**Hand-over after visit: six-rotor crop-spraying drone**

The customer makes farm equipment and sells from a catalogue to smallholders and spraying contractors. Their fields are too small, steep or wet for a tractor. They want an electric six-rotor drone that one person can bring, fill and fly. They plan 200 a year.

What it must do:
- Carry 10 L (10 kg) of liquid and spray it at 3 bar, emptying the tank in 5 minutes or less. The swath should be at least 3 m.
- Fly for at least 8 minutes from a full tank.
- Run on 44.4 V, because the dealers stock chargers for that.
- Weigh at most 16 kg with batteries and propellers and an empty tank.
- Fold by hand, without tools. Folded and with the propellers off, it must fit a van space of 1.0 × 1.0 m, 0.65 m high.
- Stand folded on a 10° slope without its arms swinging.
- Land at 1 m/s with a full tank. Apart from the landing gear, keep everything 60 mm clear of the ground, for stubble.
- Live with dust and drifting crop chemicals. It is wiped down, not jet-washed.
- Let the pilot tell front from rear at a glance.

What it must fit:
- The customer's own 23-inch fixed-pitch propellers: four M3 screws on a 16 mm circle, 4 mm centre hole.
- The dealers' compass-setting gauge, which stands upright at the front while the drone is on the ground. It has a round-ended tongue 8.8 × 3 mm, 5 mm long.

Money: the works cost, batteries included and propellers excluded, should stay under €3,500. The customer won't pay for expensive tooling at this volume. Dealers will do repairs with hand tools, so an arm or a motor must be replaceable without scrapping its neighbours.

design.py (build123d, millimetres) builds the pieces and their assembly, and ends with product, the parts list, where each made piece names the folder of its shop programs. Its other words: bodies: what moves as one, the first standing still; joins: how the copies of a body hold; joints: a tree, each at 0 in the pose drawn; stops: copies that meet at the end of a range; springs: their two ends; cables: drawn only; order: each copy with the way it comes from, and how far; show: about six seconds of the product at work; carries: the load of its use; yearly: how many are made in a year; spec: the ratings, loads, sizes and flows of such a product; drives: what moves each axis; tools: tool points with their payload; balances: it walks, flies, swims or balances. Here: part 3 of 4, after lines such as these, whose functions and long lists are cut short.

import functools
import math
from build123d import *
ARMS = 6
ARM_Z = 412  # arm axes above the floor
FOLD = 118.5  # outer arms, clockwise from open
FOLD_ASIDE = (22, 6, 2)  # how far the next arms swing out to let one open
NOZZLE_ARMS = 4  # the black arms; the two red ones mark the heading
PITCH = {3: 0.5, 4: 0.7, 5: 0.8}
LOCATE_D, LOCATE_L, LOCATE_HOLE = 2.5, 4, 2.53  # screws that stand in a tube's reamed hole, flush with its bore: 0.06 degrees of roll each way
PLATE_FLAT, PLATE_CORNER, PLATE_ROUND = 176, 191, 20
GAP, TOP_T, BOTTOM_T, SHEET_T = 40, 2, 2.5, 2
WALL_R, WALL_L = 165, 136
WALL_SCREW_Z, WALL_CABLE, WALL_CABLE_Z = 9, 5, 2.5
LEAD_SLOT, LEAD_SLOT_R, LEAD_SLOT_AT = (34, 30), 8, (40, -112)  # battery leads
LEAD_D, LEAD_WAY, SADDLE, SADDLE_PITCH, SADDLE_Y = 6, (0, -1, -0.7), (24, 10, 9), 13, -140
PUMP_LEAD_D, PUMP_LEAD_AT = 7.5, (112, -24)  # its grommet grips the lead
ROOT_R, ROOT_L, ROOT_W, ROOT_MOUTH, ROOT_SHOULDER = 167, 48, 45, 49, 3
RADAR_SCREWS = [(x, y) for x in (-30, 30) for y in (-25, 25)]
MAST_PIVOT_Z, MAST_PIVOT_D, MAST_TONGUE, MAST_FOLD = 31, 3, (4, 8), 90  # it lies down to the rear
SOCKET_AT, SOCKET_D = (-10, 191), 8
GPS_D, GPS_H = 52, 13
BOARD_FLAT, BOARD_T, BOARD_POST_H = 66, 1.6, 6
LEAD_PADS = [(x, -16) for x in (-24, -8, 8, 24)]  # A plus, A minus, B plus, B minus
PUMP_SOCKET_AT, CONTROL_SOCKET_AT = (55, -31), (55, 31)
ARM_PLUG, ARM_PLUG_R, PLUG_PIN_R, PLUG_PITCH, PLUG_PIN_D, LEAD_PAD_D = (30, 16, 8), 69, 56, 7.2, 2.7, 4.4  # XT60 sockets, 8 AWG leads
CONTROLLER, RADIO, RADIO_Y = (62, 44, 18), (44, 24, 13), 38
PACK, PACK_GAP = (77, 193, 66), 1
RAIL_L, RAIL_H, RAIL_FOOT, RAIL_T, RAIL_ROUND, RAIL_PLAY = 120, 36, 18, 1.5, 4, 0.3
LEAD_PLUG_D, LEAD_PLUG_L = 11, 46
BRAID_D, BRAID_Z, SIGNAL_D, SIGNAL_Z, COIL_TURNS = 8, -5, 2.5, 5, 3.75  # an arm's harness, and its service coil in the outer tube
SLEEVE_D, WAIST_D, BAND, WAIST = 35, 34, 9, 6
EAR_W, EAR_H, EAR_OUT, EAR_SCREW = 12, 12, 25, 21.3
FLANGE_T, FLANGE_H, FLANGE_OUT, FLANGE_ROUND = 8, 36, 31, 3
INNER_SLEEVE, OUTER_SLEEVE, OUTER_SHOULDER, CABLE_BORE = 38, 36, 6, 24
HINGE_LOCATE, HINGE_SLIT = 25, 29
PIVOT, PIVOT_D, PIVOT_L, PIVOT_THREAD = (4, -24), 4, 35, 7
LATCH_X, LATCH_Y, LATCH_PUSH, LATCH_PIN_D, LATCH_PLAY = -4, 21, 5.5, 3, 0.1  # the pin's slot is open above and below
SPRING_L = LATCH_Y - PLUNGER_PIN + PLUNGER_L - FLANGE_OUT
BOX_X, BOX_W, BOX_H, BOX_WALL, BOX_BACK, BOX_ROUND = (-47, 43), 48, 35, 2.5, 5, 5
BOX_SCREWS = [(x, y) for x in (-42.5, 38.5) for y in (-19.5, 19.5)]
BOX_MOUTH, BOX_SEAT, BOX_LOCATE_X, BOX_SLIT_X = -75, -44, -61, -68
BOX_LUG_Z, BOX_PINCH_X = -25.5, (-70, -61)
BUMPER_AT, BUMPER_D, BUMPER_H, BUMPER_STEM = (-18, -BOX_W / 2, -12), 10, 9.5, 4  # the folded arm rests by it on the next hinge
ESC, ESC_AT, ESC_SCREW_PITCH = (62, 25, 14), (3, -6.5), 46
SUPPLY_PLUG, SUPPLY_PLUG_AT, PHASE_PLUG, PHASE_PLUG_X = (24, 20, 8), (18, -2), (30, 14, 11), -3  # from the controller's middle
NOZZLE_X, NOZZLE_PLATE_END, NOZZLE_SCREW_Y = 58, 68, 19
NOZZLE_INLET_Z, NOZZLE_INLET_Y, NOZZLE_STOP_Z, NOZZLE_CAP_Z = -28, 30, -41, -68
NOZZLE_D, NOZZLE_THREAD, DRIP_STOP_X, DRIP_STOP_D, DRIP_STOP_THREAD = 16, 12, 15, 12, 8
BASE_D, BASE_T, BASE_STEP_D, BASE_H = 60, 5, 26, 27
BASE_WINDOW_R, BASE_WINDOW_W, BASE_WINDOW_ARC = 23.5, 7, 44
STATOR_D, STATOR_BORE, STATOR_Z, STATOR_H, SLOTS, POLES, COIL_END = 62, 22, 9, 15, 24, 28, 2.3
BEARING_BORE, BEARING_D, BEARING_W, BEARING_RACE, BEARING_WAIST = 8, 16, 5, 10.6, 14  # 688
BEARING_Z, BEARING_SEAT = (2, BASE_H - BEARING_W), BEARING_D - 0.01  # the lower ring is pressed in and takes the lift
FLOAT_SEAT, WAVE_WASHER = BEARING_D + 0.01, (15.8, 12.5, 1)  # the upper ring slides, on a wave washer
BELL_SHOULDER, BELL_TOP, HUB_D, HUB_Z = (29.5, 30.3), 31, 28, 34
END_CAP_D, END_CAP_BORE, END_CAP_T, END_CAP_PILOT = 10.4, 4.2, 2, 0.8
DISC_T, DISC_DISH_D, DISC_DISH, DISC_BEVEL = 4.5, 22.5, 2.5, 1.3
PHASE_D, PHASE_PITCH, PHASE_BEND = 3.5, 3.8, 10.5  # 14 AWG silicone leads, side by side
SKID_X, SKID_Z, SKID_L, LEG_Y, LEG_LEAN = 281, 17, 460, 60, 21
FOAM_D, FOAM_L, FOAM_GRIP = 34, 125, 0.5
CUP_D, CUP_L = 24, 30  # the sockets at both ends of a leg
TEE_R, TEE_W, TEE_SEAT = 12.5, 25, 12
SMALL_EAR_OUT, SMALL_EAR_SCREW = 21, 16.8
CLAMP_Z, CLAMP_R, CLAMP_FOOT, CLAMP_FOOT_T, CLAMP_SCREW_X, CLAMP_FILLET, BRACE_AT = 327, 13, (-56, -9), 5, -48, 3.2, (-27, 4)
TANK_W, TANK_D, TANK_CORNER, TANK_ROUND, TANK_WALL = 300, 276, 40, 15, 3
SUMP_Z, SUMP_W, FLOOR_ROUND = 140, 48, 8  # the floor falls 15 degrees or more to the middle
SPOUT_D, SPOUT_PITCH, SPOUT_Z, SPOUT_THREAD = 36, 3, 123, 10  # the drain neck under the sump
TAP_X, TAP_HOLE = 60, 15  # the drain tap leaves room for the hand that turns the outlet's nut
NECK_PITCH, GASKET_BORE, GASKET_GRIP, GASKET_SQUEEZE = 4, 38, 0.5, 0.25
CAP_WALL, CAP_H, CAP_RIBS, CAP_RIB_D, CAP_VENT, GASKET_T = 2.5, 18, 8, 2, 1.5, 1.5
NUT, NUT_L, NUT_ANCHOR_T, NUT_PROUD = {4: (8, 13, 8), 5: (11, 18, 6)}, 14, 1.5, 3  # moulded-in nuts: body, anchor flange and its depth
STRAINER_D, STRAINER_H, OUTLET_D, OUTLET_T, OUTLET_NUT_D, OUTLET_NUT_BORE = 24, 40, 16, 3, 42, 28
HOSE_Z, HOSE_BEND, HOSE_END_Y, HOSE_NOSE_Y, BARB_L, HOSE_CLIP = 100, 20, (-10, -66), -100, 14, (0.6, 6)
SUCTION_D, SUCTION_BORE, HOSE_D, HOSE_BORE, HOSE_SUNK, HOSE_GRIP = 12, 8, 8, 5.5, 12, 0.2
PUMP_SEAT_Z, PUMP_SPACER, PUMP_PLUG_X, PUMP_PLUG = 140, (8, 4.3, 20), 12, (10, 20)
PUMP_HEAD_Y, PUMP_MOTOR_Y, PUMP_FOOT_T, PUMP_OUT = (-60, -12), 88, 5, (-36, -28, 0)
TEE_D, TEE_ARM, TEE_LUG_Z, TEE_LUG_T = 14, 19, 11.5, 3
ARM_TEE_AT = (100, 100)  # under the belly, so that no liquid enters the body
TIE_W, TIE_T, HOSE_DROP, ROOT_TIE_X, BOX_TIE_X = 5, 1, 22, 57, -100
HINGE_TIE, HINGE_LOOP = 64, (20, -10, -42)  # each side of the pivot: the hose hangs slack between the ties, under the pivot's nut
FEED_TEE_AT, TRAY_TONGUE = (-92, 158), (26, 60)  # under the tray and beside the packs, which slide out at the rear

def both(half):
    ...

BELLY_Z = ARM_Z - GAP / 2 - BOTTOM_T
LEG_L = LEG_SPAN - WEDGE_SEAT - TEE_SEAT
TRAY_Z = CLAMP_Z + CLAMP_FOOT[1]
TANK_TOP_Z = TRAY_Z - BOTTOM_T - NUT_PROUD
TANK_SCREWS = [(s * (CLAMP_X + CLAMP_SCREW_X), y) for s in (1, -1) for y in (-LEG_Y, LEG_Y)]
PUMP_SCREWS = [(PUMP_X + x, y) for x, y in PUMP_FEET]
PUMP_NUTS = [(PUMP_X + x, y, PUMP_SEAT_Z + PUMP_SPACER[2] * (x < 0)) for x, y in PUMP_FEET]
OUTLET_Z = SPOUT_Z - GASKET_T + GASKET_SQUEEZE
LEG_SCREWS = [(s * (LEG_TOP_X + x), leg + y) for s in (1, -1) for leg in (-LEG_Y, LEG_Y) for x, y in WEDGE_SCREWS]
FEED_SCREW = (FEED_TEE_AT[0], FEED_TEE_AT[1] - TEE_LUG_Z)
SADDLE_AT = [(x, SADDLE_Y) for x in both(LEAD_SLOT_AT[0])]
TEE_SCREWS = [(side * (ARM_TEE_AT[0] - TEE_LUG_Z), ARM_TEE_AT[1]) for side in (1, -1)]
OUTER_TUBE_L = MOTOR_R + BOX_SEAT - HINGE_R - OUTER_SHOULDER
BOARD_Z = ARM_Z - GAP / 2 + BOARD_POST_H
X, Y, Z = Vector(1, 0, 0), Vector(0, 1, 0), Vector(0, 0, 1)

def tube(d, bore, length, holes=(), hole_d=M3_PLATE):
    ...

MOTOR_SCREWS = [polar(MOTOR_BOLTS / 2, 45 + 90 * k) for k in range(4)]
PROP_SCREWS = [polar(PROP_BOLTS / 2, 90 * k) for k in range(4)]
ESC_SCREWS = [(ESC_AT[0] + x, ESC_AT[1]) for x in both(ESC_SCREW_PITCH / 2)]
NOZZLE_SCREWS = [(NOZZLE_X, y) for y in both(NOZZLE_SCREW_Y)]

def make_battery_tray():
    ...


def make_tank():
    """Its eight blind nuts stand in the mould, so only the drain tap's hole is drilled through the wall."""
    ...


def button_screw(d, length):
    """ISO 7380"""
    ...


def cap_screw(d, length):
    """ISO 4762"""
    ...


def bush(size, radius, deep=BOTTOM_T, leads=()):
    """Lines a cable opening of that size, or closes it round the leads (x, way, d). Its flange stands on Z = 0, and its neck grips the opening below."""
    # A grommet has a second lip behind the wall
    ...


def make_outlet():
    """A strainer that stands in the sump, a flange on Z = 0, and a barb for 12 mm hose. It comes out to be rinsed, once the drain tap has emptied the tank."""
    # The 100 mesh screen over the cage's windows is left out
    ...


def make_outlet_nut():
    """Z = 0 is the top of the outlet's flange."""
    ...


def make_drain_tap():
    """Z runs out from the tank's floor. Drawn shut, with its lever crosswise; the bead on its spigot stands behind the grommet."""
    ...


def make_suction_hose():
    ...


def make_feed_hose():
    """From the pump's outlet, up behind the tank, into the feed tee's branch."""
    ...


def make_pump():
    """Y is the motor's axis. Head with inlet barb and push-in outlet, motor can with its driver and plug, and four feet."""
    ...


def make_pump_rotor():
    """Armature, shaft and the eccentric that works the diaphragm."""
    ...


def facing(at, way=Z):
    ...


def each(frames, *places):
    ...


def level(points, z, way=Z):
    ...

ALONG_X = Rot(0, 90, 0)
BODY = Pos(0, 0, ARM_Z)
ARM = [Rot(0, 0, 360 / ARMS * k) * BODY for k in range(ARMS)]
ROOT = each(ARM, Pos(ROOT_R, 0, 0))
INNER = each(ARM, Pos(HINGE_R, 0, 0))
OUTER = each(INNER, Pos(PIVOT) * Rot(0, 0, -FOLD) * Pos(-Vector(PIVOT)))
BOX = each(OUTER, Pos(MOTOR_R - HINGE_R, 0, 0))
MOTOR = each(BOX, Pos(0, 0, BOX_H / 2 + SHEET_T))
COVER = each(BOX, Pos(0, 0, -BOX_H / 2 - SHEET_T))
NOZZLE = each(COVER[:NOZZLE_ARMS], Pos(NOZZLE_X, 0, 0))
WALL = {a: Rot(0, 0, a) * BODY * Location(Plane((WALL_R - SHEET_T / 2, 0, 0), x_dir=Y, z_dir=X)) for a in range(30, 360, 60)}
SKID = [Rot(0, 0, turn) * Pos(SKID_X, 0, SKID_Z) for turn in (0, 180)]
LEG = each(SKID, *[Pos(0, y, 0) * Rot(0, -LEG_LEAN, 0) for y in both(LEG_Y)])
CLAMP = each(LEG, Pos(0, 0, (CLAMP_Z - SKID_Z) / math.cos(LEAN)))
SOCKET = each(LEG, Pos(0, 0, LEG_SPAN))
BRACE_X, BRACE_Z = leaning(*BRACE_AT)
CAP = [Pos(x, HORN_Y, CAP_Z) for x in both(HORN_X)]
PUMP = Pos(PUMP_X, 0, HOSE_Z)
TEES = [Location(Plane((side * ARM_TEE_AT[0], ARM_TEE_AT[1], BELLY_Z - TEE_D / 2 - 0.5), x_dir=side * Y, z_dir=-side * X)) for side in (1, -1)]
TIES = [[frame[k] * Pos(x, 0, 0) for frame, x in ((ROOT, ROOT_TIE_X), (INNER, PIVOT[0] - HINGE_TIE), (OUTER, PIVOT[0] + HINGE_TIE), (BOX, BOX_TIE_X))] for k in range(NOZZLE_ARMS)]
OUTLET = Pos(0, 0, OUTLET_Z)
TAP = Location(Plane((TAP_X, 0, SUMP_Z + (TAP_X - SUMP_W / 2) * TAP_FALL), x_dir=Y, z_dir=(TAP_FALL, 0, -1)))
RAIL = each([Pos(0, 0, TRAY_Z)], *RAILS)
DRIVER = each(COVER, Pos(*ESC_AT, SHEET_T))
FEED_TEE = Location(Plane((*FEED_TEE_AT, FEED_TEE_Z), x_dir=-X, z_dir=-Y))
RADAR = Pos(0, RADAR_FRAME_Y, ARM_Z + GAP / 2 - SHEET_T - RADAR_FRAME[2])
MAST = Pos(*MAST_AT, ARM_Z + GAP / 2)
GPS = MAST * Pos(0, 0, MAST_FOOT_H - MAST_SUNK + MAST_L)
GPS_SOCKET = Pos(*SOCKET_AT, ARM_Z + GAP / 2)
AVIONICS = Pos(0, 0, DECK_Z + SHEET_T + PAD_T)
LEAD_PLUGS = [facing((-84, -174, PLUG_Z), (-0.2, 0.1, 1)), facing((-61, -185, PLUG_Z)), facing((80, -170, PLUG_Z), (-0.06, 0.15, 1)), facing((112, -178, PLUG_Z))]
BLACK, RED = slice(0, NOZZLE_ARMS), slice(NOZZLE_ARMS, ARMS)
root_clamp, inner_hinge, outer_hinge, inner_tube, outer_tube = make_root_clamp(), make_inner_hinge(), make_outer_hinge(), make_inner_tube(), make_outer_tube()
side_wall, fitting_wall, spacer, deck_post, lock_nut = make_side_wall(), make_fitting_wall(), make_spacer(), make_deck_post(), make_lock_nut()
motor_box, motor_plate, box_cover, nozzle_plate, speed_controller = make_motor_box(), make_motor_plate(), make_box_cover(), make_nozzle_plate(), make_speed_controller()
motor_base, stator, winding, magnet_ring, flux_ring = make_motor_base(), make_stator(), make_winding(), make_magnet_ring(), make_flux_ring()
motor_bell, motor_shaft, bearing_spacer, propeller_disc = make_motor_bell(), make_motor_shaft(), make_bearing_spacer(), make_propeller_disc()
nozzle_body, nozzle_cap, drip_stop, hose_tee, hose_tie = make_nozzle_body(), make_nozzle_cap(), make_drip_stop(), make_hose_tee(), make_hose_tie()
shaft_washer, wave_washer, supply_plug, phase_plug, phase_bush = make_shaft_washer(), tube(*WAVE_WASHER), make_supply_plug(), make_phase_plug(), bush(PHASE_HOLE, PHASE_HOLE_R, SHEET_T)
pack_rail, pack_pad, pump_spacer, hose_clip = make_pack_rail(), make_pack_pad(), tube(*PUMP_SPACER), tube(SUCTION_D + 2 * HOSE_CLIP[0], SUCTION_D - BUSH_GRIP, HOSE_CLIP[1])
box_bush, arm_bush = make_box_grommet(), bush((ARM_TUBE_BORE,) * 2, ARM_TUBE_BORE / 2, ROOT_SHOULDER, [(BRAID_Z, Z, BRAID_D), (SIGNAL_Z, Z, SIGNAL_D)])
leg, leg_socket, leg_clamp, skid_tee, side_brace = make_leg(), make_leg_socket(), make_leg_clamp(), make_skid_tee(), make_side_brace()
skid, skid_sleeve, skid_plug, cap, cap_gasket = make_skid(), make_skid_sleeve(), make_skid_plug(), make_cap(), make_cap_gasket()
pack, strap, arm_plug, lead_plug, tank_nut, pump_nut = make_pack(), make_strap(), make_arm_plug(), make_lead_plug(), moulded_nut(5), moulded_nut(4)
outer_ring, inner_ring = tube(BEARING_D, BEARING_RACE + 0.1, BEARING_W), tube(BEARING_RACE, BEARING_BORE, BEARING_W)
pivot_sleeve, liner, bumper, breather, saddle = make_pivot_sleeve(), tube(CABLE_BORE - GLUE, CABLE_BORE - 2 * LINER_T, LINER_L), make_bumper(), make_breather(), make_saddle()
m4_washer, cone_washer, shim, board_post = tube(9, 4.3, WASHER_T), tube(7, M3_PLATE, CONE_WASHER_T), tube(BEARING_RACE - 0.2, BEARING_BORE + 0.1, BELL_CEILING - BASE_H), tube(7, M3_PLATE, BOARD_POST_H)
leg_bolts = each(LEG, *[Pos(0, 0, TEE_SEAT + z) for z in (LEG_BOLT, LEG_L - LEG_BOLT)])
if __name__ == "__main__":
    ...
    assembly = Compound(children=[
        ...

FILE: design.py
        *[p * cap_screw(3, 12) for p in each(OUTER, facing((FLANGE_T + OUTER_SLEEVE - BAND / 2, -EAR_SCREW, -EAR_H / 2), -Z))],  # Outer pinch screw
        *[p * button_screw(LOCATE_D, LOCATE_L) for p in each(OUTER, Pos(HINGE_LOCATE, 0, SLEEVE_D / 2))],  # Outer locating screw
        *[p * outer_tube for p in each(OUTER, Pos(OUTER_SHOULDER, 0, 0) * ALONG_X)],  # Outer tube

        *[p * motor_box for p in BOX],  # Motor box
        *[p * cap_screw(3, 12) for p in each(BOX, *[facing((x, EAR_H / 2, -EAR_SCREW), Y) for x in BOX_PINCH_X])],  # Box pinch screw
        *[p * button_screw(LOCATE_D, LOCATE_L) for p in each(BOX, *[facing((BOX_LOCATE_X, way * BOX_H / 2, 0), way * Y) for way in (-1, 1)])],  # Box locating screw
        *[p * box_bush for p in each(BOX, Pos(BOX_X[0] + BOX_BACK, 0, 0) * ALONG_X)],  # Box grommet
        *[p * bumper for p in each(BOX, facing(BUMPER_AT, -Y))],  # Bumper
        *[p * motor_plate for p in each(MOTOR, Pos(0, 0, -SHEET_T))],  # Motor plate
        *[p * button_screw(3, 8) for p in each(MOTOR, *level(BOX_SCREWS, 0))],  # Motor plate screw
        *[p * nozzle_plate for p in COVER[BLACK]],  # Nozzle plate
        *[p * box_cover for p in COVER[RED]],  # Box cover
        *[p * button_screw(3, 8) for p in each(COVER, *level(BOX_SCREWS, 0, -Z))],  # Cover screw
        *[p * speed_controller for p in DRIVER],  # Speed controller
        *[p * supply_plug for p in DRIVER],  # Supply plug
        *[p * phase_plug for p in DRIVER],  # Phase plug
        *[p * phase_bush for p in each(MOTOR, Pos(-BASE_WINDOW_R, 0, -SHEET_T) * Rot(180, 0, 0))],  # Phase grommet
        *[p * button_screw(3, 6) for p in each(COVER, *level(ESC_SCREWS, 0, -Z))],  # Controller screw

        *[p * motor_base for p in MOTOR],  # Motor base
        *[p * cap_screw(3, 6) for p in each(MOTOR, *level(MOTOR_SCREWS, -SHEET_T, -Z))],  # Motor screw
        *[p * stator for p in MOTOR],  # Stator
        *[p * winding for p in MOTOR],  # Winding
        *[p * outer_ring for p in each(MOTOR, *[Pos(0, 0, z) for z in BEARING_Z])],  # Bearing outer ring
        *[p * inner_ring for p in each(MOTOR, *[Pos(0, 0, z) for z in BEARING_Z])],  # Bearing inner ring
        *[p * bearing_spacer for p in each(MOTOR, Pos(0, 0, BEARING_Z[0] + BEARING_W))],  # Bearing spacer
        *[p * wave_washer for p in each(MOTOR, Pos(0, 0, BEARING_Z[1] - WAVE_WASHER[2]))],  # Wave washer
        *[p * shim for p in each(MOTOR, Pos(0, 0, BASE_H))],  # Rotor shim
        *[p * motor_bell for p in MOTOR],  # Motor bell
        *[p * flux_ring for p in MOTOR],  # Flux ring
        *[p * magnet_ring for p in MOTOR],  # Magnet ring
        *[p * motor_shaft for p in MOTOR],  # Motor shaft
        *[p * shaft_washer for p in each(MOTOR, Pos(0, 0, BEARING_Z[0]))],  # Shaft washer
        *[p * button_screw(4, 10) for p in each(MOTOR, facing((0, 0, BEARING_Z[0] - END_CAP_T), -Z))],  # Shaft screw
        *[p * propeller_disc for p in each(MOTOR[0::2], Pos(0, 0, HUB_Z))],  # Black propeller disc
        *[p * propeller_disc for p in each(MOTOR[1::2], Pos(0, 0, HUB_Z))],  # Bright propeller disc
        *[p * button_screw(3, 8) for p in each(MOTOR, *level(PROP_SCREWS, HUB_Z + DISC_T - DISC_DISH))],  # Propeller screw

        *[p * leg for p in each(LEG, Pos(0, 0, TEE_SEAT))],  # Leg
        *[p * leg_socket for p in SOCKET],  # Leg socket
        *[p * button_screw(3, 8) for p in level(LEG_SCREWS, BELLY_Z + BOTTOM_T)],  # Leg socket screw
        *[p * skid_tee for p in LEG],  # Skid tee
        *[p * cap_screw(3, 12) for p in each(LEG, Pos(-SMALL_EAR_SCREW, 0, EAR_H / 2))],  # Tee pinch screw
        *[p * button_screw(3, 30) for p in each(leg_bolts, facing((-CUP_D / 2, 0, 0), -X))],  # Leg bolt
        *[p * lock_nut for p in each(leg_bolts, facing((CUP_D / 2, 0, 0), X))],  # Leg nut
        *[p * leg_clamp for p in CLAMP],  # Leg clamp
        *[p * cap_screw(3, 12) for p in each(CLAMP, facing((SMALL_EAR_SCREW, EAR_H / 2, 0), Y))],  # Clamp pinch screw
        *[p * side_brace for p in each(CLAMP[1::2], Pos(BRACE_X, CLAMP_R, BRACE_Z) * Rot(90, 0, 0))],  # Side brace
        *[p * button_screw(3, 5) for p in each(CLAMP, Pos(BRACE_X, 0, BRACE_Z + CLAMP_R))],  # Brace screw
        *[p * skid for p in each(SKID, facing((0, -SKID_L / 2, 0), Y))],  # Skid
        *[p * skid_sleeve for p in each(SKID, *[facing((0, way * SKID_L / 2, 0), -way * Y) for way in (-1, 1)])],  # Skid sleeve
        *[p * skid_plug for p in each(SKID, *[facing((0, way * SKID_L / 2, 0), way * Y) for way in (-1, 1)])],  # Skid plug
        Pos(0, 0, TRAY_Z - BOTTOM_T) * make_battery_tray(),  # Battery tray

        Pos(0, 0, 0) * make_tank(),  # Tank
        *[p * tank_nut for p in level(TANK_SCREWS, TANK_TOP_Z + NUT_PROUD)],  # Tank nut
        *[p * cap_screw(5, 16) for p in level(TANK_SCREWS, TRAY_Z + CLAMP_FOOT_T)],  # Tank screw
        *[p * cap for p in CAP],  # Cap
        *[p * cap_gasket for p in each(CAP, Pos(0, 0, -GASKET_T))],  # Cap gasket
        *[p * breather for p in CAP],  # Breather valve
        OUTLET * make_outlet(),  # Outlet
        OUTLET * tube(SPOUT_D - 0.4, STRAINER_D + 0.4, GASKET_T),  # Outlet gasket
        OUTLET * make_outlet_nut(),  # Outlet nut
        TAP * bush((TAP_HOLE,) * 2, TAP_HOLE / 2, TANK_WALL),  # Drain grommet
        TAP * make_drain_tap(),  # Drain tap
        Pos(0, 0, 0) * make_suction_hose(),  # Suction hose
        *[facing((x, y - 1, HOSE_Z), -Y) * hose_clip for x, y in zip((0, -2 * HOSE_BEND), HOSE_END_Y)],  # Hose clip
        *[facing(p, -Z) * pump_nut for p in PUMP_NUTS],  # Pump nut
        *[p * pump_spacer for p in level(PUMP_SCREWS[2:], PUMP_SEAT_Z)],  # Pump spacer
        *[p * button_screw(4, 12) for p in level(PUMP_SCREWS[:2], PUMP_SEAT_Z - PUMP_FOOT_T, -Z)],  # Pump screw
        *[p * button_screw(4, 35) for p in level(PUMP_SCREWS[2:], PUMP_SEAT_Z - PUMP_FOOT_T, -Z)],  # Long pump screw
        PUMP * make_pump(),  # Pump
        PUMP * make_pump_rotor(),  # Pump rotor
        Pos(0, 0, 0) * make_feed_hose(),  # Feed hose
        *[p * hose_tee for p in TEES],  # Arm tee
        *[p * button_screw(3, 10) for p in level(TEE_SCREWS, BELLY_Z + BOTTOM_T)],  # Arm tee screw
        *[p * lock_nut for p in level(TEE_SCREWS, BELLY_Z - TEE_LUG_T, -Z)],  # Arm tee nut
        *[p * hose_tie for arm in TIES for p in arm],  # Hose tie
        FEED_TEE * hose_tee,  # Feed tee
        Pos(*FEED_SCREW, TRAY_Z) * button_screw(3, 10),  # Feed tee screw
        facing((*FEED_SCREW, TRAY_Z - BOTTOM_T - TEE_LUG_T), -Z) * lock_nut,  # Feed tee nut
        *[p * nozzle_body for p in NOZZLE],  # Nozzle body
        *[p * nozzle_cap for p in each(NOZZLE, Pos(0, 0, NOZZLE_CAP_Z))],  # Nozzle cap
        *[p * drip_stop for p in each(NOZZLE, facing((DRIP_STOP_X, 0, NOZZLE_STOP_Z), X))],  # Drip stop

        *[p * button_screw(3, 8) for p in each(COVER[BLACK], *level(NOZZLE_SCREWS, SHEET_T))],  # Nozzle screw
    ])


# ---------------------------------------------------------------- pieces
def made(folder, material, finish, **more):
    return {"folder": folder, "material": material, "finish": finish, **more}


def bought(name, finish, material, grams, **more):
    return {"bought": name, "finish": finish, "material": material, "grams": grams, **more}


def standard(name, finish, *pieces):
    return {piece: {"bought": name, "finish": finish} for piece in pieces}


def thread(d, start, end, male=False, pitch=None):
    return {"male": male, "d": d, "pitch": pitch or PITCH[d], "from": list(start), "to": list(end)}


# Screws that go into metal are set in threadlocker, and each lower bearing's outer ring in retaining compound.
# Each rotor is glued on a mandrel, and then balanced to G6.3 with putty under its bell; the putty is left out
ALU, LAMINATE, GRP, STAINLESS = "aluminium 6061-T6", "phenolic laminate", "filament-wound GRP", "stainless steel 303"
WEAVE, TUBE_WEAVE, BLACK_ALU, RED_ALU = "#3a3b3e plastic", "#2a2b2d plastic", "#17171a anodised aluminium", "#d0202a anodised aluminium"
DARK, BRIGHT = "blackened steel", "stainless steel"
NOZZLE_UNIT = "flat-fan nozzle 110-015 with 100 mesh tip strainer, drip stop, screw cap and 8 mm elbow, 0.6 L/min at 3 bar"
PUMP_UNIT = "diaphragm pump with brushless motor and PWM speed driver 44 V 45 W, 4.5 L/min open, 3 L/min at 3.5 bar, bypass valve at 4.5 bar, sealed plug"
DRIVER_UNIT = "brushless speed controller 12S 50 V 60 A, potted, with keyed 60 A plugs for supply with signal and for the phases"
OUTLET_UNIT = "tank outlet elbow with 100 mesh (0.15 mm) strainer, 8 mm barb and captive union ring M36 x 3, turned by hand"
MAST_UNIT = "folding mast foot for 5 mm rod, locking hinge with thumb screw"
STATOR_UNIT = "wound outrunner stator 6215, 24 slots, 170 rpm/V, 44 V 2000 W"

PIECES = {
    "Bottom plate": made("bottom_plate", LAMINATE, WEAVE),
    "Top plate": made("top_plate", LAMINATE, WEAVE),
    "Side wall": made("side_wall", LAMINATE, WEAVE),
    "Fitting wall": made("fitting_wall", LAMINATE, WEAVE),
    "Rear wall": made("rear_wall", LAMINATE, WEAVE),
    "Receiver tab": made("receiver_tab", LAMINATE, WEAVE),
    "Deck": made("deck", LAMINATE, WEAVE),
    "Battery tray": made("battery_tray", LAMINATE, WEAVE),
    "Motor plate": made("motor_plate", LAMINATE, WEAVE),
    "Nozzle plate": made("nozzle_plate", LAMINATE, WEAVE),
    "Box cover": made("box_cover", LAMINATE, WEAVE),
    "Inner tube": made("inner_tube", GRP, TUBE_WEAVE),
    "Outer tube": made("outer_tube", GRP, TUBE_WEAVE),
    "Leg": made("leg", GRP, TUBE_WEAVE),
    "Skid": made("skid", GRP, TUBE_WEAVE),
    "Side brace": made("side_brace", GRP, TUBE_WEAVE),
    "Mast": made("mast", LAMINATE, TUBE_WEAVE),
    "Spacer": made("spacer", ALU, RED_ALU),
    "Deck post": made("deck_post", ALU, RED_ALU),
    "Root clamp": made("root_clamp", ALU, BLACK_ALU),
    "Red root clamp": made("root_clamp", ALU, RED_ALU),
    "Inner hinge": made("inner_hinge", ALU, BLACK_ALU),
    "Red inner hinge": made("inner_hinge", ALU, RED_ALU),
    "Outer hinge": made("outer_hinge", ALU, BLACK_ALU),
    "Red outer hinge": made("outer_hinge", ALU, RED_ALU),
    "Plunger": made("plunger", STAINLESS, BRIGHT),
    "Pivot sleeve": made("pivot_sleeve", STAINLESS, BRIGHT),
    "Latch spring": made("latch_spring", "stainless steel 304", BRIGHT),
    "Motor box": made("motor_box", ALU, BLACK_ALU),
    "Motor base": made("motor_base", ALU, BLACK_ALU),
    "Motor bell": made("motor_bell", ALU, BLACK_ALU),
    "Flux ring": made("flux_ring", "mild steel S235", "#17171a paint"),
    "Motor shaft": made("motor_shaft", "stainless steel 420", BRIGHT),
    "Bearing spacer": made("bearing_spacer", ALU, "aluminium"),
    "Shaft washer": made("shaft_washer", STAINLESS, BRIGHT),
    "Black propeller disc": made("propeller_disc", ALU, BLACK_ALU),
    "Bright propeller disc": made("propeller_disc", ALU, "aluminium"),
    "Canopy": made("canopy", "ASA", "#f01810 plastic"),
    "Edge bracket": made("edge_bracket", ALU, "aluminium"),
    "Radar frame": made("radar_frame", ALU, BLACK_ALU),
    "Power board": made("power_board", "FR4", "green"),
    "Controller pad": made("controller_pad", "foam", "grey foam"),
    "Radio pad": made("radio_pad", "foam", "grey foam"),
    "Pack pad": made("pack_pad", "foam", "black foam"),
    "Pack rail": made("pack_rail", "aluminium 5052-H32", BLACK_ALU),
    "Leg socket": made("leg_socket", ALU, BLACK_ALU),
    "Leg clamp": made("leg_clamp", ALU, BLACK_ALU),
    "Skid tee": made("skid_tee", ALU, BLACK_ALU),
    "Skid sleeve": made("skid_sleeve", "foam", "black foam"),
    "Skid plug": made("skid_plug", "ASA", "black plastic"),
    "Tank": made("tank", "HDPE", "#e6e6e0 plastic", threads=[thread(SPOUT_D, (0, 0, SPOUT_Z), (0, 0, SUMP_Z - SPOUT_PITCH), True, SPOUT_PITCH)]),
    "Cap": made("cap", "PP", "#dfe2e4 plastic"),
    "Cap gasket": made("cap_gasket", "rubber EPDM", "black rubber"),
    **standard("ISO7380 M2.5x4 A2", DARK, "Root locating screw", "Inner locating screw", "Outer locating screw", "Box locating screw"),
    **standard("ISO7380 M3x5 A2", DARK, "Radar frame screw", "Brace screw"),
    **standard("ISO7380 M3x6 A2", DARK, "Controller screw"),
    **standard("ISO7380 M3x8 A2", DARK, "Lower spacer screw", "Upper spacer screw", "Top plate screw", "Bottom plate screw", "Lamp screw", "Mast screw", "Deck screw"),
    **standard("ISO7380 M3x8 A2", DARK, "Motor plate screw", "Cover screw", "Propeller screw", "Leg socket screw", "Nozzle screw"),
    **standard("ISO7380 M3x10 A2", DARK, "Tab screw", "Feed tee screw", "Arm tee screw", "Lead clamp screw", "Rail screw"),
    **standard("ISO7380 M3x10 A2", BRIGHT, "Canopy screw"),
    **standard("ISO7380 M3x16 A2", DARK, "Board screw"),
    **standard("ISO7380 M3x25 A2", BRIGHT, "Bracket screw"),
    **standard("ISO7380 M3x30 A2", DARK, "Leg bolt"),
    **standard("ISO7380 M4x10 A2", BRIGHT, "Shaft screw"),
    **standard("ISO7380 M4x12 A2", BRIGHT, "Pump screw"),
    **standard("ISO7380 M4x35 A2", BRIGHT, "Long pump screw"),
    **standard("ISO4762 M3x6 A2", DARK, "Motor screw"),
    **standard("ISO4762 M3x8 A2", DARK, "Radar screw"),
    **standard("ISO4762 M3x12 A2", DARK, "Root pinch screw", "Inner pinch screw", "Outer pinch screw", "Box pinch screw", "Tee pinch screw", "Clamp pinch screw"),
    **standard("ISO4762 M5x16 A2", BRIGHT, "Tank screw"),
    **standard("ISO10511 M3", BRIGHT, "Bracket nut", "Tab nut", "Pivot nut", "Leg nut", "Feed tee nut", "Arm tee nut", "Rail nut"),
    **standard("ISO4035 M8x1", BRIGHT, "Socket nut"),
    **standard("ISO7089 M4", BRIGHT, "Pivot washer"),
    **standard("BEARING 688", BRIGHT, "Bearing outer ring", "Bearing inner ring"),
    "Pivot screw": bought("shoulder screw 4 x 35, M3, A2-70", BRIGHT, "stainless steel 304", 4.7, threads=[thread(3, (0, 0, -PIVOT_L), (0, 0, -PIVOT_L - PIVOT_THREAD), True)]),
    "Friction washer": bought("fibre friction washer 4.3 x 9 x 0.8", "#6a2a20 plastic", LAMINATE, 0.1),
    "Pivot spring washer": bought("conical spring washer DIN 6796 M3", BRIGHT, "stainless spring steel 301", 0.15),
    "Latch pin": bought("hardened stainless dowel pin ISO 8734 C1, 3 m6 x 36", BRIGHT, "stainless steel 420", 2),
    "Hinge grommet": bought("rubber sleeve 24 x 21 x 8", "black rubber", "rubber EPDM", 1),
    "Bumper": bought("push-in stem bumper 10 x 9.5 for a 4 hole", "black rubber", "rubber EPDM", 1),
    "Rotor shim": bought("bearing shim 8 x 10.4 x 0.5", BRIGHT, "stainless steel 304", 0.1),
    "Wave washer": bought("bearing preload wave washer 15.8 x 12.5, 1.8 high free, 20 N at 1", BRIGHT, "stainless spring steel 301", 0.1),
    "Board post": bought("nylon spacer 7 x 3.2 x 6", "white plastic", "PA6", 0.2),
    "Stator": bought(STATOR_UNIT, "dark grey paint", "electrical steel M270-35A", 150),
    "Winding": bought(STATOR_UNIT, "copper", "copper", 75),
    "Magnet ring": bought("magnet ring for a 6215 outrunner, 28 poles, N45SH", "nickel", "neodymium", 30),
    "Speed controller": bought(DRIVER_UNIT, BLACK_ALU, ALU, 55, threads=[thread(3, (x, 0, 0), (x, 0, 6)) for x in both(ESC_SCREW_PITCH / 2)]),
    "Supply plug": bought(DRIVER_UNIT, "yellow plastic", "PA6", 8),
    "Phase plug": bought(DRIVER_UNIT, "yellow plastic", "PA6", 9),
    "Phase grommet": bought("oval grommet for a 16 x 8 hole", "black rubber", "silicone", 0.5),
    "Flight controller": bought("flight controller 5 V 2 W with gyros, accelerometers and barometer", "#9a9da2 anodised aluminium", ALU, 70),
    "Radio receiver": bought("radio receiver 2.4 GHz, 5 V 0.5 W", "black plastic", "ABS", 18),
    "Satellite receiver": bought("satellite receiver with compass, 5 V 0.5 W", "#1c1c1e plastic", "ASA", 38),
    "Mast foot": bought(MAST_UNIT, BLACK_ALU, ALU, 11, threads=[thread(3, (0, 0, 0), (0, 0, 8))]),
    "Mast holder": bought(MAST_UNIT, "#2f8fd8 anodised aluminium", ALU, 3),
    "Receiver socket": bought("sealed M8 panel socket with plug, 6 pins", "#3a66d8 plastic", "PA6", 8, threads=[thread(SOCKET_D, (0, 0, 0), (0, 0, -SHEET_T - 5), True, 1)]),
    "Height radar": bought("height radar module 24 GHz, 5 V 1.5 W", "black plastic", "ASA", 55, threads=[thread(3, (x, y, 0), (x, y, -6)) for x, y in RADAR_SCREWS]),
    "Status lamp": bought("status lamp module 5 V 1 W", "black plastic", "PC", 9, threads=[thread(3, (0, 4, 0), (0, 4, 8))]),
    "Arm plug": bought("XT60 board socket with plug, 60 A", "yellow plastic", "PA6", 9),
    "Red battery plug": bought("AS150 anti-spark bullet plug pair, 150 A, red, pin on the pack's side", "#e03a30 plastic", "PA6", 17),
    "Black battery plug": bought("AS150 bullet plug pair, 150 A, black, socket on the pack's side", "black plastic", "PA6", 17),
    "Battery": bought("lithium polymer battery 12S 44.4 V 8 Ah 25C with protection board, short-circuit cut-out and thermistor", "#26282c plastic", "PVC", 2200),
    "Battery strap": bought("webbing strap 20 x 300 with looped ends and a cam buckle", "black fabric", "fabric", 18),
    "Tank nut": bought("blind mould-in insert M5, knurled, with an 18 anchor flange", BRIGHT, "stainless steel 304", 10, threads=[thread(5, (0, 0, 0), (0, 0, 2 - NUT_L))]),
    "Pump nut": bought("blind mould-in insert M4, knurled, with a 13 anchor flange", BRIGHT, "stainless steel 304", 5, threads=[thread(4, (0, 0, 0), (0, 0, 2 - NUT_L))]),
    "Pump spacer": bought("spacer 8 x 4.3 x 20", BLACK_ALU, ALU, 2),
    "Breather valve": bought("two-way breather and relief valve, 6 mm: opens inward at 5 mbar, outward at 40 mbar", "#d8dad8 silicone", "silicone", 0.2),
    "Outlet": bought(OUTLET_UNIT, "white plastic", "PP", 11),
    "Outlet gasket": bought("flat gasket 35.6 x 24.4 x 1.5", "black rubber", "rubber EPDM", 1),
    "Drain grommet": bought("tank grommet for a 15 hole and a 12 spigot", "black rubber", "rubber EPDM", 0.5),
    "Drain tap": bought("quarter-turn drain tap with 12 push-in spigot and 10 mm hose tail", "black plastic", "PP", 9),
    "Outlet nut": bought(OUTLET_UNIT, "black plastic", "PP", 8, threads=[thread(SPOUT_D, (0, 0, SPOUT_Z - OUTLET_Z), (0, 0, SPOUT_Z - OUTLET_Z + SPOUT_THREAD), pitch=SPOUT_PITCH)]),
    "Suction hose": bought("wire-spiral silicone suction hose 12 x 8, least bend radius 16, full vacuum", "#d8dad8 silicone", "silicone", 15, tube=SUCTION_D, flexible=True),
    "Feed hose": bought("polyurethane pressure hose 8 x 5.5, 10 bar", "black rubber", "TPU", 16, tube=HOSE_D, flexible=True),
    "Hose clip": bought("spring hose clip for 12 mm hose", BRIGHT, "stainless spring steel 301", 1.5),
    "Pump": bought(PUMP_UNIT, "black plastic", "PP", 380),
    "Pump rotor": bought(PUMP_UNIT, "steel", "steel C45", 130),
    "Feed tee": bought("push-in tee for 8 mm hose, with mounting lug", "black plastic", "acetal (POM)", 9),
    "Arm tee": bought("push-in tee for 8 mm hose, with mounting lug", "black plastic", "acetal (POM)", 9),
    "Hose tie": bought("double-loop cable tie 5 x 200", "black plastic", "PA6", 1),
    "Arm grommet": bought("split strain-relief grommet for a 27 hole, gripping an 8 and a 2.5 lead", "black rubber", "rubber EPDM", 3),
    "Box grommet": bought("split strain-relief plug for a 27 bore, gripping an 8 and a 2.5 lead", "black rubber", "rubber EPDM", 3),
    "Battery lead grommet": bought("membrane grommet for a 34 x 30 hole, pierced for two 6 mm leads", "black rubber", "rubber EPDM", 4),
    "Lead clamp": bought("cable saddle for two 6 mm leads, with an M3 insert", "black plastic", "PA6", 2, threads=[thread(3, (0, 0, 0), (0, 0, -SADDLE[2]))]),
    "Rear grommet": bought("open grommet for a 12 hole", "black rubber", "rubber EPDM", 0.4),
    "Pump lead grommet": bought("grommet for a 7.5 hole and a 4.5 lead", "black rubber", "rubber EPDM", 0.3),
    "Nozzle body": bought(NOZZLE_UNIT, "#1c1c1e plastic", "PP", 22, threads=[
        *(thread(3, (0, y, 0), (0, y, -6)) for y in both(NOZZLE_SCREW_Y)),
        thread(NOZZLE_D, (0, 0, NOZZLE_CAP_Z), (0, 0, NOZZLE_CAP_Z - NOZZLE_THREAD), True, 1.5),
        thread(DRIP_STOP_D, (DRIP_STOP_X, 0, NOZZLE_STOP_Z), (DRIP_STOP_X + DRIP_STOP_THREAD, 0, NOZZLE_STOP_Z), True, 1.5)]),
    "Nozzle cap": bought(NOZZLE_UNIT, "#1f9a6c plastic", "acetal (POM)", 8, threads=[thread(NOZZLE_D, (0, 0, 0), (0, 0, -NOZZLE_THREAD), pitch=1.5)]),
    "Drip stop": bought(NOZZLE_UNIT, "#8fe0ac plastic", "PP", 3, threads=[thread(DRIP_STOP_D, (0, 0, 0), (0, 0, DRIP_STOP_THREAD + 2), pitch=1.5)]),
}


# ---------------------------------------------------------------- names of copies
def copies(piece, count, set_number=0):
    """The copies of one arm, leg or motor, or with set_number 0 simply the first ones."""
    return [f"{piece}-{set_number * count + i + 1}" for i in range(count)]


def one(piece, k):
    """The copy on arm or leg k."""
    if k >= NOZZLE_ARMS and "Red " + piece.lower() in PIECES:
        return f"Red {piece.lower()}-{k - NOZZLE_ARMS + 1}"
    return f"{piece}-{k + 1}"


def cover(k):
    return one("Nozzle plate", k) if k < NOZZLE_ARMS else one("Box cover", k - NOZZLE_ARMS)


def disc(k):
    return one("Bright propeller disc" if k % 2 else "Black propeller disc", k // 2)


def nozzle(k):
    return [one(piece, k) for piece in ("Nozzle body", "Nozzle cap", "Drip stop")]


def driver(k):
    return [one(piece, k) for piece in ("Speed controller", "Supply plug", "Phase plug")]


def point(frame, x=0, y=0, z=0):
    return [round(v, 3) for v in (frame * Pos(x, y, z)).position]


def heading(frame, x=0, y=0, z=0):
    return [round(v, 5) for v in ((frame * Pos(x, y, z)).position - frame.position).normalized()]


# ---------------------------------------------------------------- what moves
BODIES, JOINTS, STOPS, SPRINGS, DRIVES = {"frame": []}, [], [], [], []
for k in range(ARMS):
    n = k + 1
    BODIES[f"arm {n}"] = [
        *(one(piece, k) for piece in ("Outer hinge", "Outer pinch screw", "Outer locating screw", "Pivot screw", "Pivot sleeve", "Pivot washer", "Friction washer", "Pivot spring washer", "Pivot nut")),
        *(one(piece, k) for piece in ("Outer tube", "Motor box", "Bumper", "Motor plate", "Motor base", "Stator", "Winding", "Wave washer")), one("Hinge grommet", ARMS + k),
        *driver(k), one("Phase grommet", k), one("Box grommet", k),
        *(name for piece in ("Box pinch screw", "Box locating screw", "Controller screw", "Bearing outer ring") for name in copies(piece, 2, k)),
        *(name for piece in ("Motor plate screw", "Cover screw", "Motor screw") for name in copies(piece, 4, k)),
        cover(k), *(nozzle(k) + copies("Nozzle screw", 2, k) + copies("Hose tie", 4, k)[2:] if k < NOZZLE_ARMS else [])]
    BODIES[f"rotor {n}"] = [*(one(piece, k) for piece in ("Motor bell", "Flux ring", "Magnet ring", "Motor shaft", "Bearing spacer", "Rotor shim", "Shaft washer", "Shaft screw")), disc(k), *copies("Bearing inner ring", 2, k), *copies("Propeller screw", 4, k)]
    BODIES[f"latch {n}"] = [one("Plunger", k), one("Latch pin", k)]
    JOINTS += [
        {"name": f"latch {n}", "type": "slide", "on": "frame", "moves": f"latch {n}", "at": point(INNER[k], LATCH_X, LATCH_Y), "axis": heading(INNER[k], y=-1), "range": [0, LATCH_PUSH]},
        # Each motor parks in front of a hinge, so the arms behind are swung out a little first.
        # The pivot's nut is set to about 1200 N, which gives 1.7 N m of friction against 0.4 N m on a slope of 10 degrees.
        {"name": f"fold {n}", "type": "hinge", "on": "frame", "moves": f"arm {n}", "at": point(INNER[k], *PIVOT), "axis": [0, 0, 1], "range": [0, FOLD],
         "after": {f"latch {n}": LATCH_PUSH, **{f"fold {(n + i) % ARMS + 1}": angle for i, angle in enumerate(FOLD_ASIDE)}}, "holds_by": [one("Friction washer", k), one("Inner hinge", k)]},
        {"name": f"rotor {n}", "type": "hinge", "on": f"arm {n}", "moves": f"rotor {n}", "at": point(MOTOR[k], z=STATOR_Z + STATOR_H / 2), "axis": [0, 0, 1 if k % 2 else -1]}]
    STOPS += [{"joint": f"fold {n}", "at": 0, "between": [one("Bumper", k), one("Inner hinge", (k - 1) % ARMS)]}, {"joint": f"fold {n}", "at": FOLD, "between": [one("Outer hinge", k), one("Inner hinge", k)]}]
    STOPS += [{"joint": f"latch {n}", "at": end, "between": [one("Latch pin", k), one("Inner hinge", k)]} for end in (0, LATCH_PUSH)]
    SPRINGS.append({"copy": one("Latch spring", k), "from": ["frame", point(INNER[k], LATCH_X, FLANGE_OUT)], "to": [f"latch {n}", point(INNER[k], LATCH_X, FLANGE_OUT + SPRING_L)]})
    # 170 rpm/V is 0.056 N m an ampere: 1.2 N m at 21 A, 2.5 N m at 45 A; 6000 rpm
    DRIVES.append({"joint": f"rotor {n}", "by": [one("Stator", k), one("Magnet ring", k)], "rated": 1.2, "peak": 2.5, "speed": 36000, "brake": False})
for k, place in enumerate(CAP):
    BODIES[f"cap {k + 1}"] = [one("Cap", k), one("Cap gasket", k), one("Breather valve", k)]
    JOINTS.append({"name": f"cap {k + 1}", "type": "screw", "on": "frame", "moves": f"cap {k + 1}", "at": point(place), "axis": [0, 0, 1], "pitch": NECK_PITCH, "range": [0, 1320], "comes_out": True})
BODIES["mast"] = ["Mast holder-1", "Mast-1", "Satellite receiver-1"]
JOINTS.append({"name": "mast", "type": "hinge", "on": "frame", "moves": "mast", "at": point(MAST, z=MAST_PIVOT_Z), "axis": [-1, 0, 0], "range": [0, MAST_FOLD], "holds_by": ["Mast foot-1", "Mast holder-1"]})
STOPS += [{"joint": "mast", "at": end, "between": ["Mast holder-1", "Mast foot-1"]} for end in (0, MAST_FOLD)]
BODIES["pump rotor"] = ["Pump rotor-1"]
JOINTS.append({"name": "pump", "type": "hinge", "on": "frame", "moves": "pump rotor", "at": point(PUMP, y=35), "axis": [0, 1, 0]})
DRIVES.append({"joint": "pump", "by": ["Pump-1", "Pump rotor-1"], "rated": 0.1, "peak": 0.2, "speed": 18000, "brake": False})

LEAD_GROMMETS = [*copies("Battery lead grommet", 2), "Pump lead grommet-1"]
JOINS = [
    ["Mast-1", "Mast holder-1", "glue"], ["Mast-1", "Satellite receiver-1", "glue"],
    ["Controller pad-1", "Deck-1", "glue"], ["Controller pad-1", "Flight controller-1", "glue"], ["Radio pad-1", "Deck-1", "glue"], ["Radio pad-1", "Radio receiver-1", "glue"],
    ["Drain grommet-1", "Tank-1", "press"], ["Drain tap-1", "Drain grommet-1", "press"],
    ["Suction hose-1", "Outlet-1", "press"], ["Suction hose-1", "Pump-1", "press"], *([name, "Suction hose-1", "clamp"] for name in copies("Hose clip", 2)),
    ["Feed hose-1", "Pump-1", "press"], ["Feed hose-1", "Feed tee-1", "press"],
    *([name, "Bottom plate-1", "press"] for name in LEAD_GROMMETS), ["Rear grommet-1", "Rear wall-1", "press"],
    *(["Tank-1", name, "overmould"] for name in copies("Tank nut", 4) + copies("Pump nut", 4)),
    *([one(piece, k), one("Cap", k), "press"] for piece in ("Cap gasket", "Breather valve") for k in range(2)),
    *([name, under, "glue"] for name, under in zip(copies("Pack pad", 5), 2 * ["Bottom plate-1"] + copies("Pack rail", 3))),
    *(["Battery strap-1", held, "tie"] for held in copies("Battery", 2) + copies("Pack rail", 3)[1:])]
for k in range(ARMS):
    JOINS += [[one(a, k), one(b, k), how] for a, b, how in (
        ("Root clamp", "Inner tube", "clamp"), ("Inner hinge", "Inner tube", "clamp"), ("Outer hinge", "Outer tube", "clamp"), ("Motor box", "Outer tube", "clamp"),
        ("Arm grommet", "Root clamp", "press"), ("Hinge grommet", "Inner hinge", "glue"), ("Bumper", "Motor box", "press"), ("Phase grommet", "Motor plate", "press"), ("Box grommet", "Motor box", "press"),
        ("Latch pin", "Plunger", "press"), ("Stator", "Motor base", "glue"), ("Flux ring", "Motor bell", "glue"), ("Magnet ring", "Flux ring", "glue"), ("Motor shaft", "Motor bell", "press"))]
    JOINS.append([copies("Bearing outer ring", 2, k)[0], one("Motor base", k), "press"])
    JOINS.append([one("Hinge grommet", ARMS + k), one("Outer hinge", k), "glue"])
    JOINS.append([one("Arm plug", k), "Power board-1", "solder"])  # only the socket is soldered; the plug, drawn in one with it, pulls out
for k in range(NOZZLE_ARMS):
    JOINS += [[name, one("Outer tube" if i > 1 else "Inner tube", k), "clamp"] for i, name in enumerate(copies("Hose tie", 4, k))]
for k in range(4):
    JOINS += [[one("Leg clamp", k), one("Leg", k), "clamp"], [one("Skid tee", k), one("Skid", k // 2), "clamp"], [one("Skid sleeve", k), one("Skid", k // 2), "press"], [one("Skid plug", k), one("Skid", k // 2), "glue"]]


# ---------------------------------------------------------------- cables and hoses
# Rail 44.4 V, 71 A hovering, 270 A for seconds: two 12S packs in parallel (200 A each, with their own cut-outs), so each 8 AWG lead and
#   150 A anti-spark plug (the main switch) bears 135 A at most. Both reds are plus and both blacks minus, and red doesn't mate with black.
#   Each rotor, 45 A peak: 60 A fuse (F3 to F8), XT60 on the board, 2 x 12 AWG in a braid through the arm, supply plug, 60 A speed controller,
#   phase plug, 3 x 14 AWG. A short in one arm opens only that arm's fuse.
#   Pump, 1 A running and 2 A peak: 4 A fuse F1, three-core lead from J11 to the plug of its own driver. The flight controller's pulses set
#   its speed, and so the dose; without pulses it stands still.
# Rail 5 V, 1.5 A: regulator U1 on the board, behind fuse F2. Flight controller: six-core lead from J12, with battery voltage and pump signal.
#   From the flight controller: a signal pair to each speed controller, and one lead each to radio, satellite receiver, radar and lamp.
# There are no brakes or encoders. The radio disarms the drives, and the plugs cut them.
# Liquid: strainer in the sump, suction hose, pump, feed hose, feed tee under the tray, two tees under the belly, and a hose tied under each black arm to its nozzle.
WORLD = Pos(0, 0, 0)


def via(frame, at, way, body="frame"):
    return [body, point(frame, *at), heading(frame, *way)]


def cable(d, finish, *through):
    return {"d": d, "finish": finish, "through": list(through)}


def through_arm(k, z):
    """From the gripping grommet in the root clamp, round the open hinge, and in a coil through the outer tube to the one in the motor box.

    Opening the arm gives back 50 mm, which swells the coil from 5 to 9.5 mm of radius.
    """
    arm, half = f"arm {k + 1}", INNER[k] * Pos(PIVOT) * Rot(0, 0, -FOLD / 2) * Pos(-Vector(PIVOT))
    start, steps = FLANGE_T + PIVOT[0], round(4 * COIL_TURNS)
    step = (OUTER_SHOULDER + OUTER_TUBE_L - start) / steps
    coil = [via(OUTER[k] * Rot(90 * i, 0, 0), (start + i * step, 0, z), (step, -z * math.pi / 2 * (0 < i < steps), 0), arm) for i in range(steps + 1)]
    return [via(ROOT[k], (-ROOT_L / 2, 0, z), X), via(INNER[k], (-PIVOT[0], 0, z), X), via(half, (PIVOT[0], 0, z), X), *coil]


def phase_lead(k, y):
    """Down through the grommet, along the box and back into the plug: slack to lower the cover 45 mm."""
    arm, low = f"arm {k + 1}", PHASE_PITCH
    high, mouth, side = low + 2 * PHASE_BEND, PHASE_PLUG_X + PHASE_PLUG[0] / 2, (ESC[1] + PHASE_PLUG[1]) / 2 + y
    return [
        *(via(MOTOR[k], (-BASE_WINDOW_R, y, z), -Z, arm) for z in (STATOR_Z - COIL_END, -SHEET_T)), via(COVER[k], (PHASE_BEND - BASE_WINDOW_R, y, SHEET_T + high), X, arm),
        via(DRIVER[k], (mouth, side, high), X, arm), via(DRIVER[k], (mouth + PHASE_BEND, side, low + PHASE_BEND), -Z, arm), via(DRIVER[k], (mouth, side, low), -X, arm)]


def arm_hose(k):
    """From its tee along the belly, and through the four ties under the arm to the nozzle, with a loop at the hinge for the swing."""
    arm, side, end, low = f"arm {k + 1}", 1 if k < 2 else -1, 1 if k % 2 else -1, point(TEES[0])[2] - ARM_Z
    round_leg = [via(BODY, (side * ARM_TEE_AT[0], 35, low), -Y), via(ARM[k], (ARM_TEE_AT[0] + 35, 0, low), X)] if end != side else []
    ties = [via(tie, (0, 0, -HOSE_DROP), X, arm if i > 1 else "frame") for i, tie in enumerate(TIES[k])]
    loop = [via(half[k], (PIVOT[0] + way * HINGE_LOOP[0], *HINGE_LOOP[1:]), (1, way * 0.5, way * 0.4), body) for half, way, body in ((INNER, -1, "frame"), (OUTER, 1, arm))]
    return [
        via(TEES[k // 2], (end * TEE_ARM, 0, 0), (end, 0, 0)), *round_leg, via(ARM[k], (PLATE_CORNER - 10, 0, low), X), *ties[:2], *loop, *ties[2:],
        via(BOX[k], (BOX_MOUTH + 3, 3, BOX_LUG_Z - 7), (1, 0.2, -0.5), arm), via(NOZZLE[k], (-14, NOZZLE_INLET_Y, NOZZLE_INLET_Z), X, arm)]


def port(side, y):
    """A socket of the flight controller, with the lead pointing away from it."""
    return via(AVIONICS, (side * CONTROLLER[0] / 2, y, CONTROLLER[2] / 2), (side, 0, 0))


BOARD = Pos(0, 0, BOARD_Z + BOARD_T)
CABLES = []
for k in range(ARMS):
    arm, side = f"arm {k + 1}", 1 if k in (0, 1, 5) else -1
    supply = DRIVER[k] * Pos(SUPPLY_PLUG_AT[0] - SUPPLY_PLUG[0] / 2, SUPPLY_PLUG_AT[1], ESC[2] + SUPPLY_PLUG[2] / 2)
    CABLES += [
        cable(BRAID_D, "#1d4a32 fabric", via(ARM[k], (ARM_PLUG_R + ARM_PLUG[0] / 2, 0, BOARD_Z + BOARD_T + ARM_PLUG[2] / 2 - ARM_Z), X), *through_arm(k, BRAID_Z), via(supply, (0, -2, 0), X, arm)),
        cable(SIGNAL_D, "white rubber", port(side, (0, 8, 8, 0, -8, -8)[k]), via(ARM[k], (68, 0, 18), (1, 0, -0.6)), via(ARM[k], (105, 0, 7), (1, 0, -0.2)), *through_arm(k, SIGNAL_Z), via(supply, (0, 7, 0), X, arm)),
        *(cable(PHASE_D, "black rubber", *phase_lead(k, i * PHASE_PITCH)) for i in (-1, 0, 1))]
    if k < NOZZLE_ARMS:
        CABLES.append(cable(HOSE_D, "black rubber", *arm_hose(k)))
for k, (plug, (x, y)) in enumerate(zip(LEAD_PLUGS, LEAD_PADS)):
    side, finish, slot_x = math.copysign(1, x), "black rubber" if k % 2 else "red rubber", SADDLE_AT[k // 2][0] + both(SADDLE_PITCH / 2)[k % 2]
    CABLES += [
        cable(LEAD_D, finish, via(BOARD, (x, y, 0), Z), via(BOARD, (x, y - 19, 19), -Y), via(BOARD, ((x + slot_x) / 2, y - 55, 17), (side * 0.4, -1, -0.3)),
              via(WORLD, (slot_x, LEAD_SLOT_AT[1], BELLY_Z + BOTTOM_T / 2), LEAD_WAY),
              *(via(WORLD, (slot_x, SADDLE_Y - dy, BELLY_Z - LEAD_D / 2), -Y) for dy in both(SADDLE[1] / 2)), via(plug, (0, 0, 0), -Z)),
        cable(LEAD_D, finish, via(plug, (0, 0, -LEAD_PLUG_L), -Z), via(WORLD, (point(plug)[0] * 0.85, -136, TRAY_Z + 10), (0, 0.6, 1)), via(WORLD, (side * (60 if k in (0, 3) else 40), -PACK[1] / 2, TRAY_Z + RAIL_H + 10), Y))]
for side, tee in zip((1, -1), TEES):
    behind = [via(WORLD, (TEE_ARM - FEED_TEE_AT[0], *point(FEED_TEE)[1:]), X)] if side > 0 else []
    CABLES.append(cable(HOSE_D, "black rubber", via(FEED_TEE, (-side * TEE_ARM, 0, 0), (-side, 0, 0)), *behind, via(WORLD, (side * 155, 129, TRAY_Z + 27), (0, -0.8, 1)), via(tee, (0, 0, -TEE_ARM), Z)))
CABLES += [
    cable(4.5, "black rubber", via(BOARD, (*PUMP_SOCKET_AT, 6), Z), via(BODY, (82, -27, 10), X), via(WORLD, (*PUMP_LEAD_AT, BELLY_Z), -Z), via(WORLD, (150, -10, 358), (1, 0, -0.3)), via(WORLD, (184, 0, 300), -Z),
          via(WORLD, (140, 70, 170), (-1, 0.6, -0.8)), via(PUMP, (50, 138, 0), -X), via(PUMP, (PUMP_PLUG_X, PUMP_MOTOR_Y + PUMP_PLUG[1], 0), -Y)),
    cable(4, "black rubber", port(1, 16), via(BOARD, (*CONTROL_SOCKET_AT, 6), -Z)),
    cable(2.5, "black rubber", port(-1, 16), via(AVIONICS, (-44, 27, 8), Y), via(AVIONICS, (-RADIO[0] / 2, RADIO_Y, 6), X)),
    cable(3, "black rubber", port(-1, -16), via(BODY, (-62, 5, 18), (-0.3, 1, -0.5)), via(BODY, (-100, 40, 12), (-1, 0.6, 0)), via(WALL[150], (0, WALL_CABLE_Z, -14), Z), via(WALL[150], (0, WALL_CABLE_Z, SHEET_T), Z)),
    cable(3.5, "black rubber", port(-1, 12), via(BODY, (-42, 48, 22), (0.4, 1, -0.2)), via(BODY, (-16, 100, 10), (0.3, 1, -0.1)), via(BODY, (-2.5, WALL_R, 0), Y), via(GPS_SOCKET, (0, 0, -SHEET_T - 5), Z)),
    cable(3, "black rubber", port(1, 12), via(BODY, (42, 48, 22), (-0.4, 1, -0.2)), via(BODY, (16, 100, 10), (-0.3, 1, -0.1)), via(BODY, (2.5, WALL_R, 0), Y), via(RADAR, (6, -15, -12), Y)),
    cable(3.5, "black rubber", via(GPS_SOCKET, (0, 0, 27), Z), via(MAST, (-8, -8, 64), (0.3, -0.2, 1), "mast"), via(GPS, (0, -30, -22), (0, -1, 0.6), "mast"), via(GPS, (0, -47, -4), Z, "mast"),
          via(GPS, (0, -GPS_D / 2 - 8, 7), Y, "mast"))]


# ---------------------------------------------------------------- order of assembly
def put(names, way=None, travel=30, frame=WORLD):
    step = {"put": [names] if isinstance(names, str) else names}
    return step if way is None else {**step, "from": heading(frame, *way), "travel": travel}


def group(name, steps, way, travel=40, frame=WORLD):
    return [{"group": name, "steps": steps}, put("@" + name, way, travel, frame)]


def bearing(k, i):
    return [copies(ring, 2, k)[i] for ring in ("Bearing outer ring", "Bearing inner ring")]


def motor_steps(k):
    bell = [put(one("Motor bell", k)), put(one("Motor shaft", k), Z, 40), put(one("Flux ring", k), -Z), put(one("Magnet ring", k), -Z)]
    return [
        put(one("Motor base", k)), put(bearing(k, 0), -Z), put([one("Bearing spacer", k), one("Wave washer", k)], Z), put(bearing(k, 1), Z), put([one("Stator", k), one("Winding", k)], Z), put(one("Rotor shim", k), Z),
        *group(f"bell {k + 1}", bell, Z), put(one("Shaft washer", k), -Z), put(one("Shaft screw", k), -Z), put(disc(k), Z), put(copies("Propeller screw", 4, k), Z),
        put(one("Motor plate", k), -Z), put(copies("Motor screw", 4, k), -Z), put(one("Phase grommet", k), -Z)]


def outer_arm_steps(k):
    out, (left, right) = OUTER[k], copies("Box locating screw", 2, k)
    return [
        put(one("Outer tube", k)), put(one("Outer hinge", k), -X, 50, out), put(one("Outer locating screw", k), Z), put(one("Outer pinch screw", k), -Z),
        put(one("Hinge grommet", ARMS + k), -X, 20, out),
        put(one("Motor box", k), X, 40, out), put([left, one("Bumper", k)], -Y, 20, out), put([right, *copies("Box pinch screw", 2, k)], Y, 20, out),
        *group(f"motor {k + 1}", motor_steps(k), Z), put(copies("Motor plate screw", 4, k), Z)]


def cover_steps(k):
    steps = [put(cover(k)), put(driver(k), Z), put(copies("Controller screw", 2, k), -Z)]
    return steps + ([put(nozzle(k), -Z), put(copies("Nozzle screw", 2, k), Z)] if k < NOZZLE_ARMS else [])


ORDER = [
    put(copies("Tank nut", 4) + copies("Pump nut", 4)), put("Tank-1", Z),  # the tank is moulded over its nuts
    *group("outlet", [put(["Outlet-1", "Outlet nut-1"]), put("Outlet gasket-1", Z, 50)], -Z, 50),
    put("Drain grommet-1", Z, 20, TAP), put("Drain tap-1", Z, 20, TAP),
    put(copies("Pump spacer", 2), -Z), put(["Pump-1", "Pump rotor-1"], -Z), put(copies("Pump screw", 2) + copies("Long pump screw", 2), -Z, 40),
    *group("suction hose", [put("Suction hose-1"), put(copies("Hose clip", 2), Y, 10)], -Y),
    *group("tray", [
        put("Battery tray-1"), put("Feed tee-1", -Z), put("Feed tee screw-1", Z), put("Feed tee nut-1", -Z),
        put(copies("Pack rail", 3), Z), put(copies("Rail screw", 6), -Z), put(copies("Rail nut", 6), Z), *(put(one("Pack pad", k + 2), -Y, 10, rail) for k, rail in enumerate(RAIL))], Z),
    put(copies("Leg clamp", 4), Z, 40), put(copies("Tank screw", 4), Z), put(copies("Side brace", 2), Y, 160)]
for k, frame in enumerate(LEG):
    lower, upper = ([put(bolt, -X, 35, frame), put(nut, X, 10, frame)] for bolt, nut in zip(copies("Leg bolt", 2, k), copies("Leg nut", 2, k)))
    ORDER += [
        put(one("Brace screw", k), Z, 20, frame), *group(f"leg {k + 1}", [put(one("Leg", k)), put(one("Leg socket", k), Z, 40, frame), *upper], Z, round(LEG_L), frame),
        put(one("Clamp pinch screw", k), Y, 20, frame), put(one("Skid tee", k), -Z, 40, frame), *lower]
ORDER.append(put(copies("Skid", 2), Y, SKID_L))
for k, frame in enumerate(LEG):
    end = Y if k % 2 else -Y
    ORDER += [put(one("Tee pinch screw", k), Z, 15, frame), put(one("Skid sleeve", k), end, FOAM_L + 5, frame), put(one("Skid plug", k), end, 20, frame)]
ORDER += group("floor", [
    put("Bottom plate-1"), put([one("Root clamp", k) for k in range(ARMS)], Z), put(copies("Bottom plate screw", 36), -Z), put(copies("Spacer", 10), Z), put(copies("Lower spacer screw", 10), -Z),
    put(LEAD_GROMMETS, Z), put(copies("Arm tee", 2) + copies("Lead clamp", 2) + copies("Pack pad", 2), -Z), put(copies("Lead clamp screw", 2) + copies("Arm tee screw", 2), Z), put(copies("Arm tee nut", 2), -Z),
    put(copies("Board post", 4), Z), *group("board", [put("Power board-1"), put(copies("Arm plug", ARMS), Z)], Z), put(copies("Deck post", 4), Z), put(copies("Board screw", 4), -Z)], Z)
ORDER.append(put(copies("Leg socket screw", 16), Z))
for k, frame in enumerate(INNER):
    latch = [put(one("Inner hinge", k)), put(one("Hinge grommet", k), X, 15, frame), put(one("Latch spring", k), Y, 20, frame), put(one("Plunger", k), Y, 30, frame), put(one("Latch pin", k), Z, 40)]
    ORDER += [put(one("Inner tube", k), X, 80, frame), *group(f"latch {k + 1}", latch, X, 50, frame)]
ORDER += [put(copies("Root locating screw", ARMS) + copies("Inner locating screw", ARMS), Z), put(copies("Root pinch screw", 2 * ARMS), Z), put(copies("Inner pinch screw", ARMS), -Z)]
for k, frame in enumerate(OUTER):
    aside = [10.5 * v for v in heading(frame, y=1)]
    ORDER += [
        {"group": f"outer arm {k + 1}", "steps": outer_arm_steps(k)}, {"put": [f"@outer arm {k + 1}"], "path": [aside, [0, 0, 90]]},
        put([one("Pivot washer", k), one("Friction washer", k)], -X, 15, frame), put(one("Pivot sleeve", k), Z), put(one("Pivot screw", k), Z, 50),
        put(one("Pivot spring washer", k), -Z), put(one("Pivot nut", k), -Z)]
# The arms' harnesses are pulled through and plugged in while boxes and body are still open.
for k in range(ARMS):
    ORDER += [put(one("Box grommet", k), X, 10, BOX[k]), *group(f"cover {k + 1}", cover_steps(k), -Z), put(copies("Cover screw", 4, k), -Z)]
ORDER += [
    *(put(one("Arm grommet", k), -X, 10, ROOT[k]) for k in range(ARMS)),
    put("Deck-1", Z), put(copies("Deck screw", 4), Z), put(["Controller pad-1", "Radio pad-1"], Z), put(["Flight controller-1", "Radio receiver-1"], Z),
    put(copies("Side wall", 3), Z, 50), *group("rear wall", [put("Rear wall-1"), put("Rear grommet-1", Y, 10)], Z, 50),
    *group("front wall", [put("Fitting wall-1"), put("Edge bracket-1", -Y), put("Bracket screw-1", -Y), put("Bracket nut-1", Y)], Z, 50),
    *group("lamp wall", [put("Fitting wall-2"), put("Status lamp-1", Z, 30, WALL[150]), put("Lamp screw-1", -Z, 20, WALL[150])], Z, 50),
    *group("roof", [
        put("Receiver tab-1"), put(["Mast foot-1", "Mast holder-1"], Z), put("Receiver socket-1", Z), put(["Mast screw-1", "Socket nut-1"], -Z), put("Radar frame-1", -Z), put(copies("Radar frame screw", 4), Z),
        put("Height radar-1", -Z), put(copies("Radar screw", 4), Z), put("Top plate-1", Z), put(copies("Tab screw", 4), Z), put(copies("Tab nut", 4), -Z)], Z, 80),
    put(copies("Top plate screw", 36) + copies("Upper spacer screw", ARMS), Z), put("Mast-1", Z), put("Satellite receiver-1", Z)]
for k in range(2):
    ORDER += [{"group": f"cap {k + 1}", "steps": [put(one("Cap", k)), put([one("Cap gasket", k), one("Breather valve", k)], -Z)]}, {**put(f"@cap {k + 1}", Z, CAP_H), "lead": NECK_PITCH, "at": point(CAP[k])}]
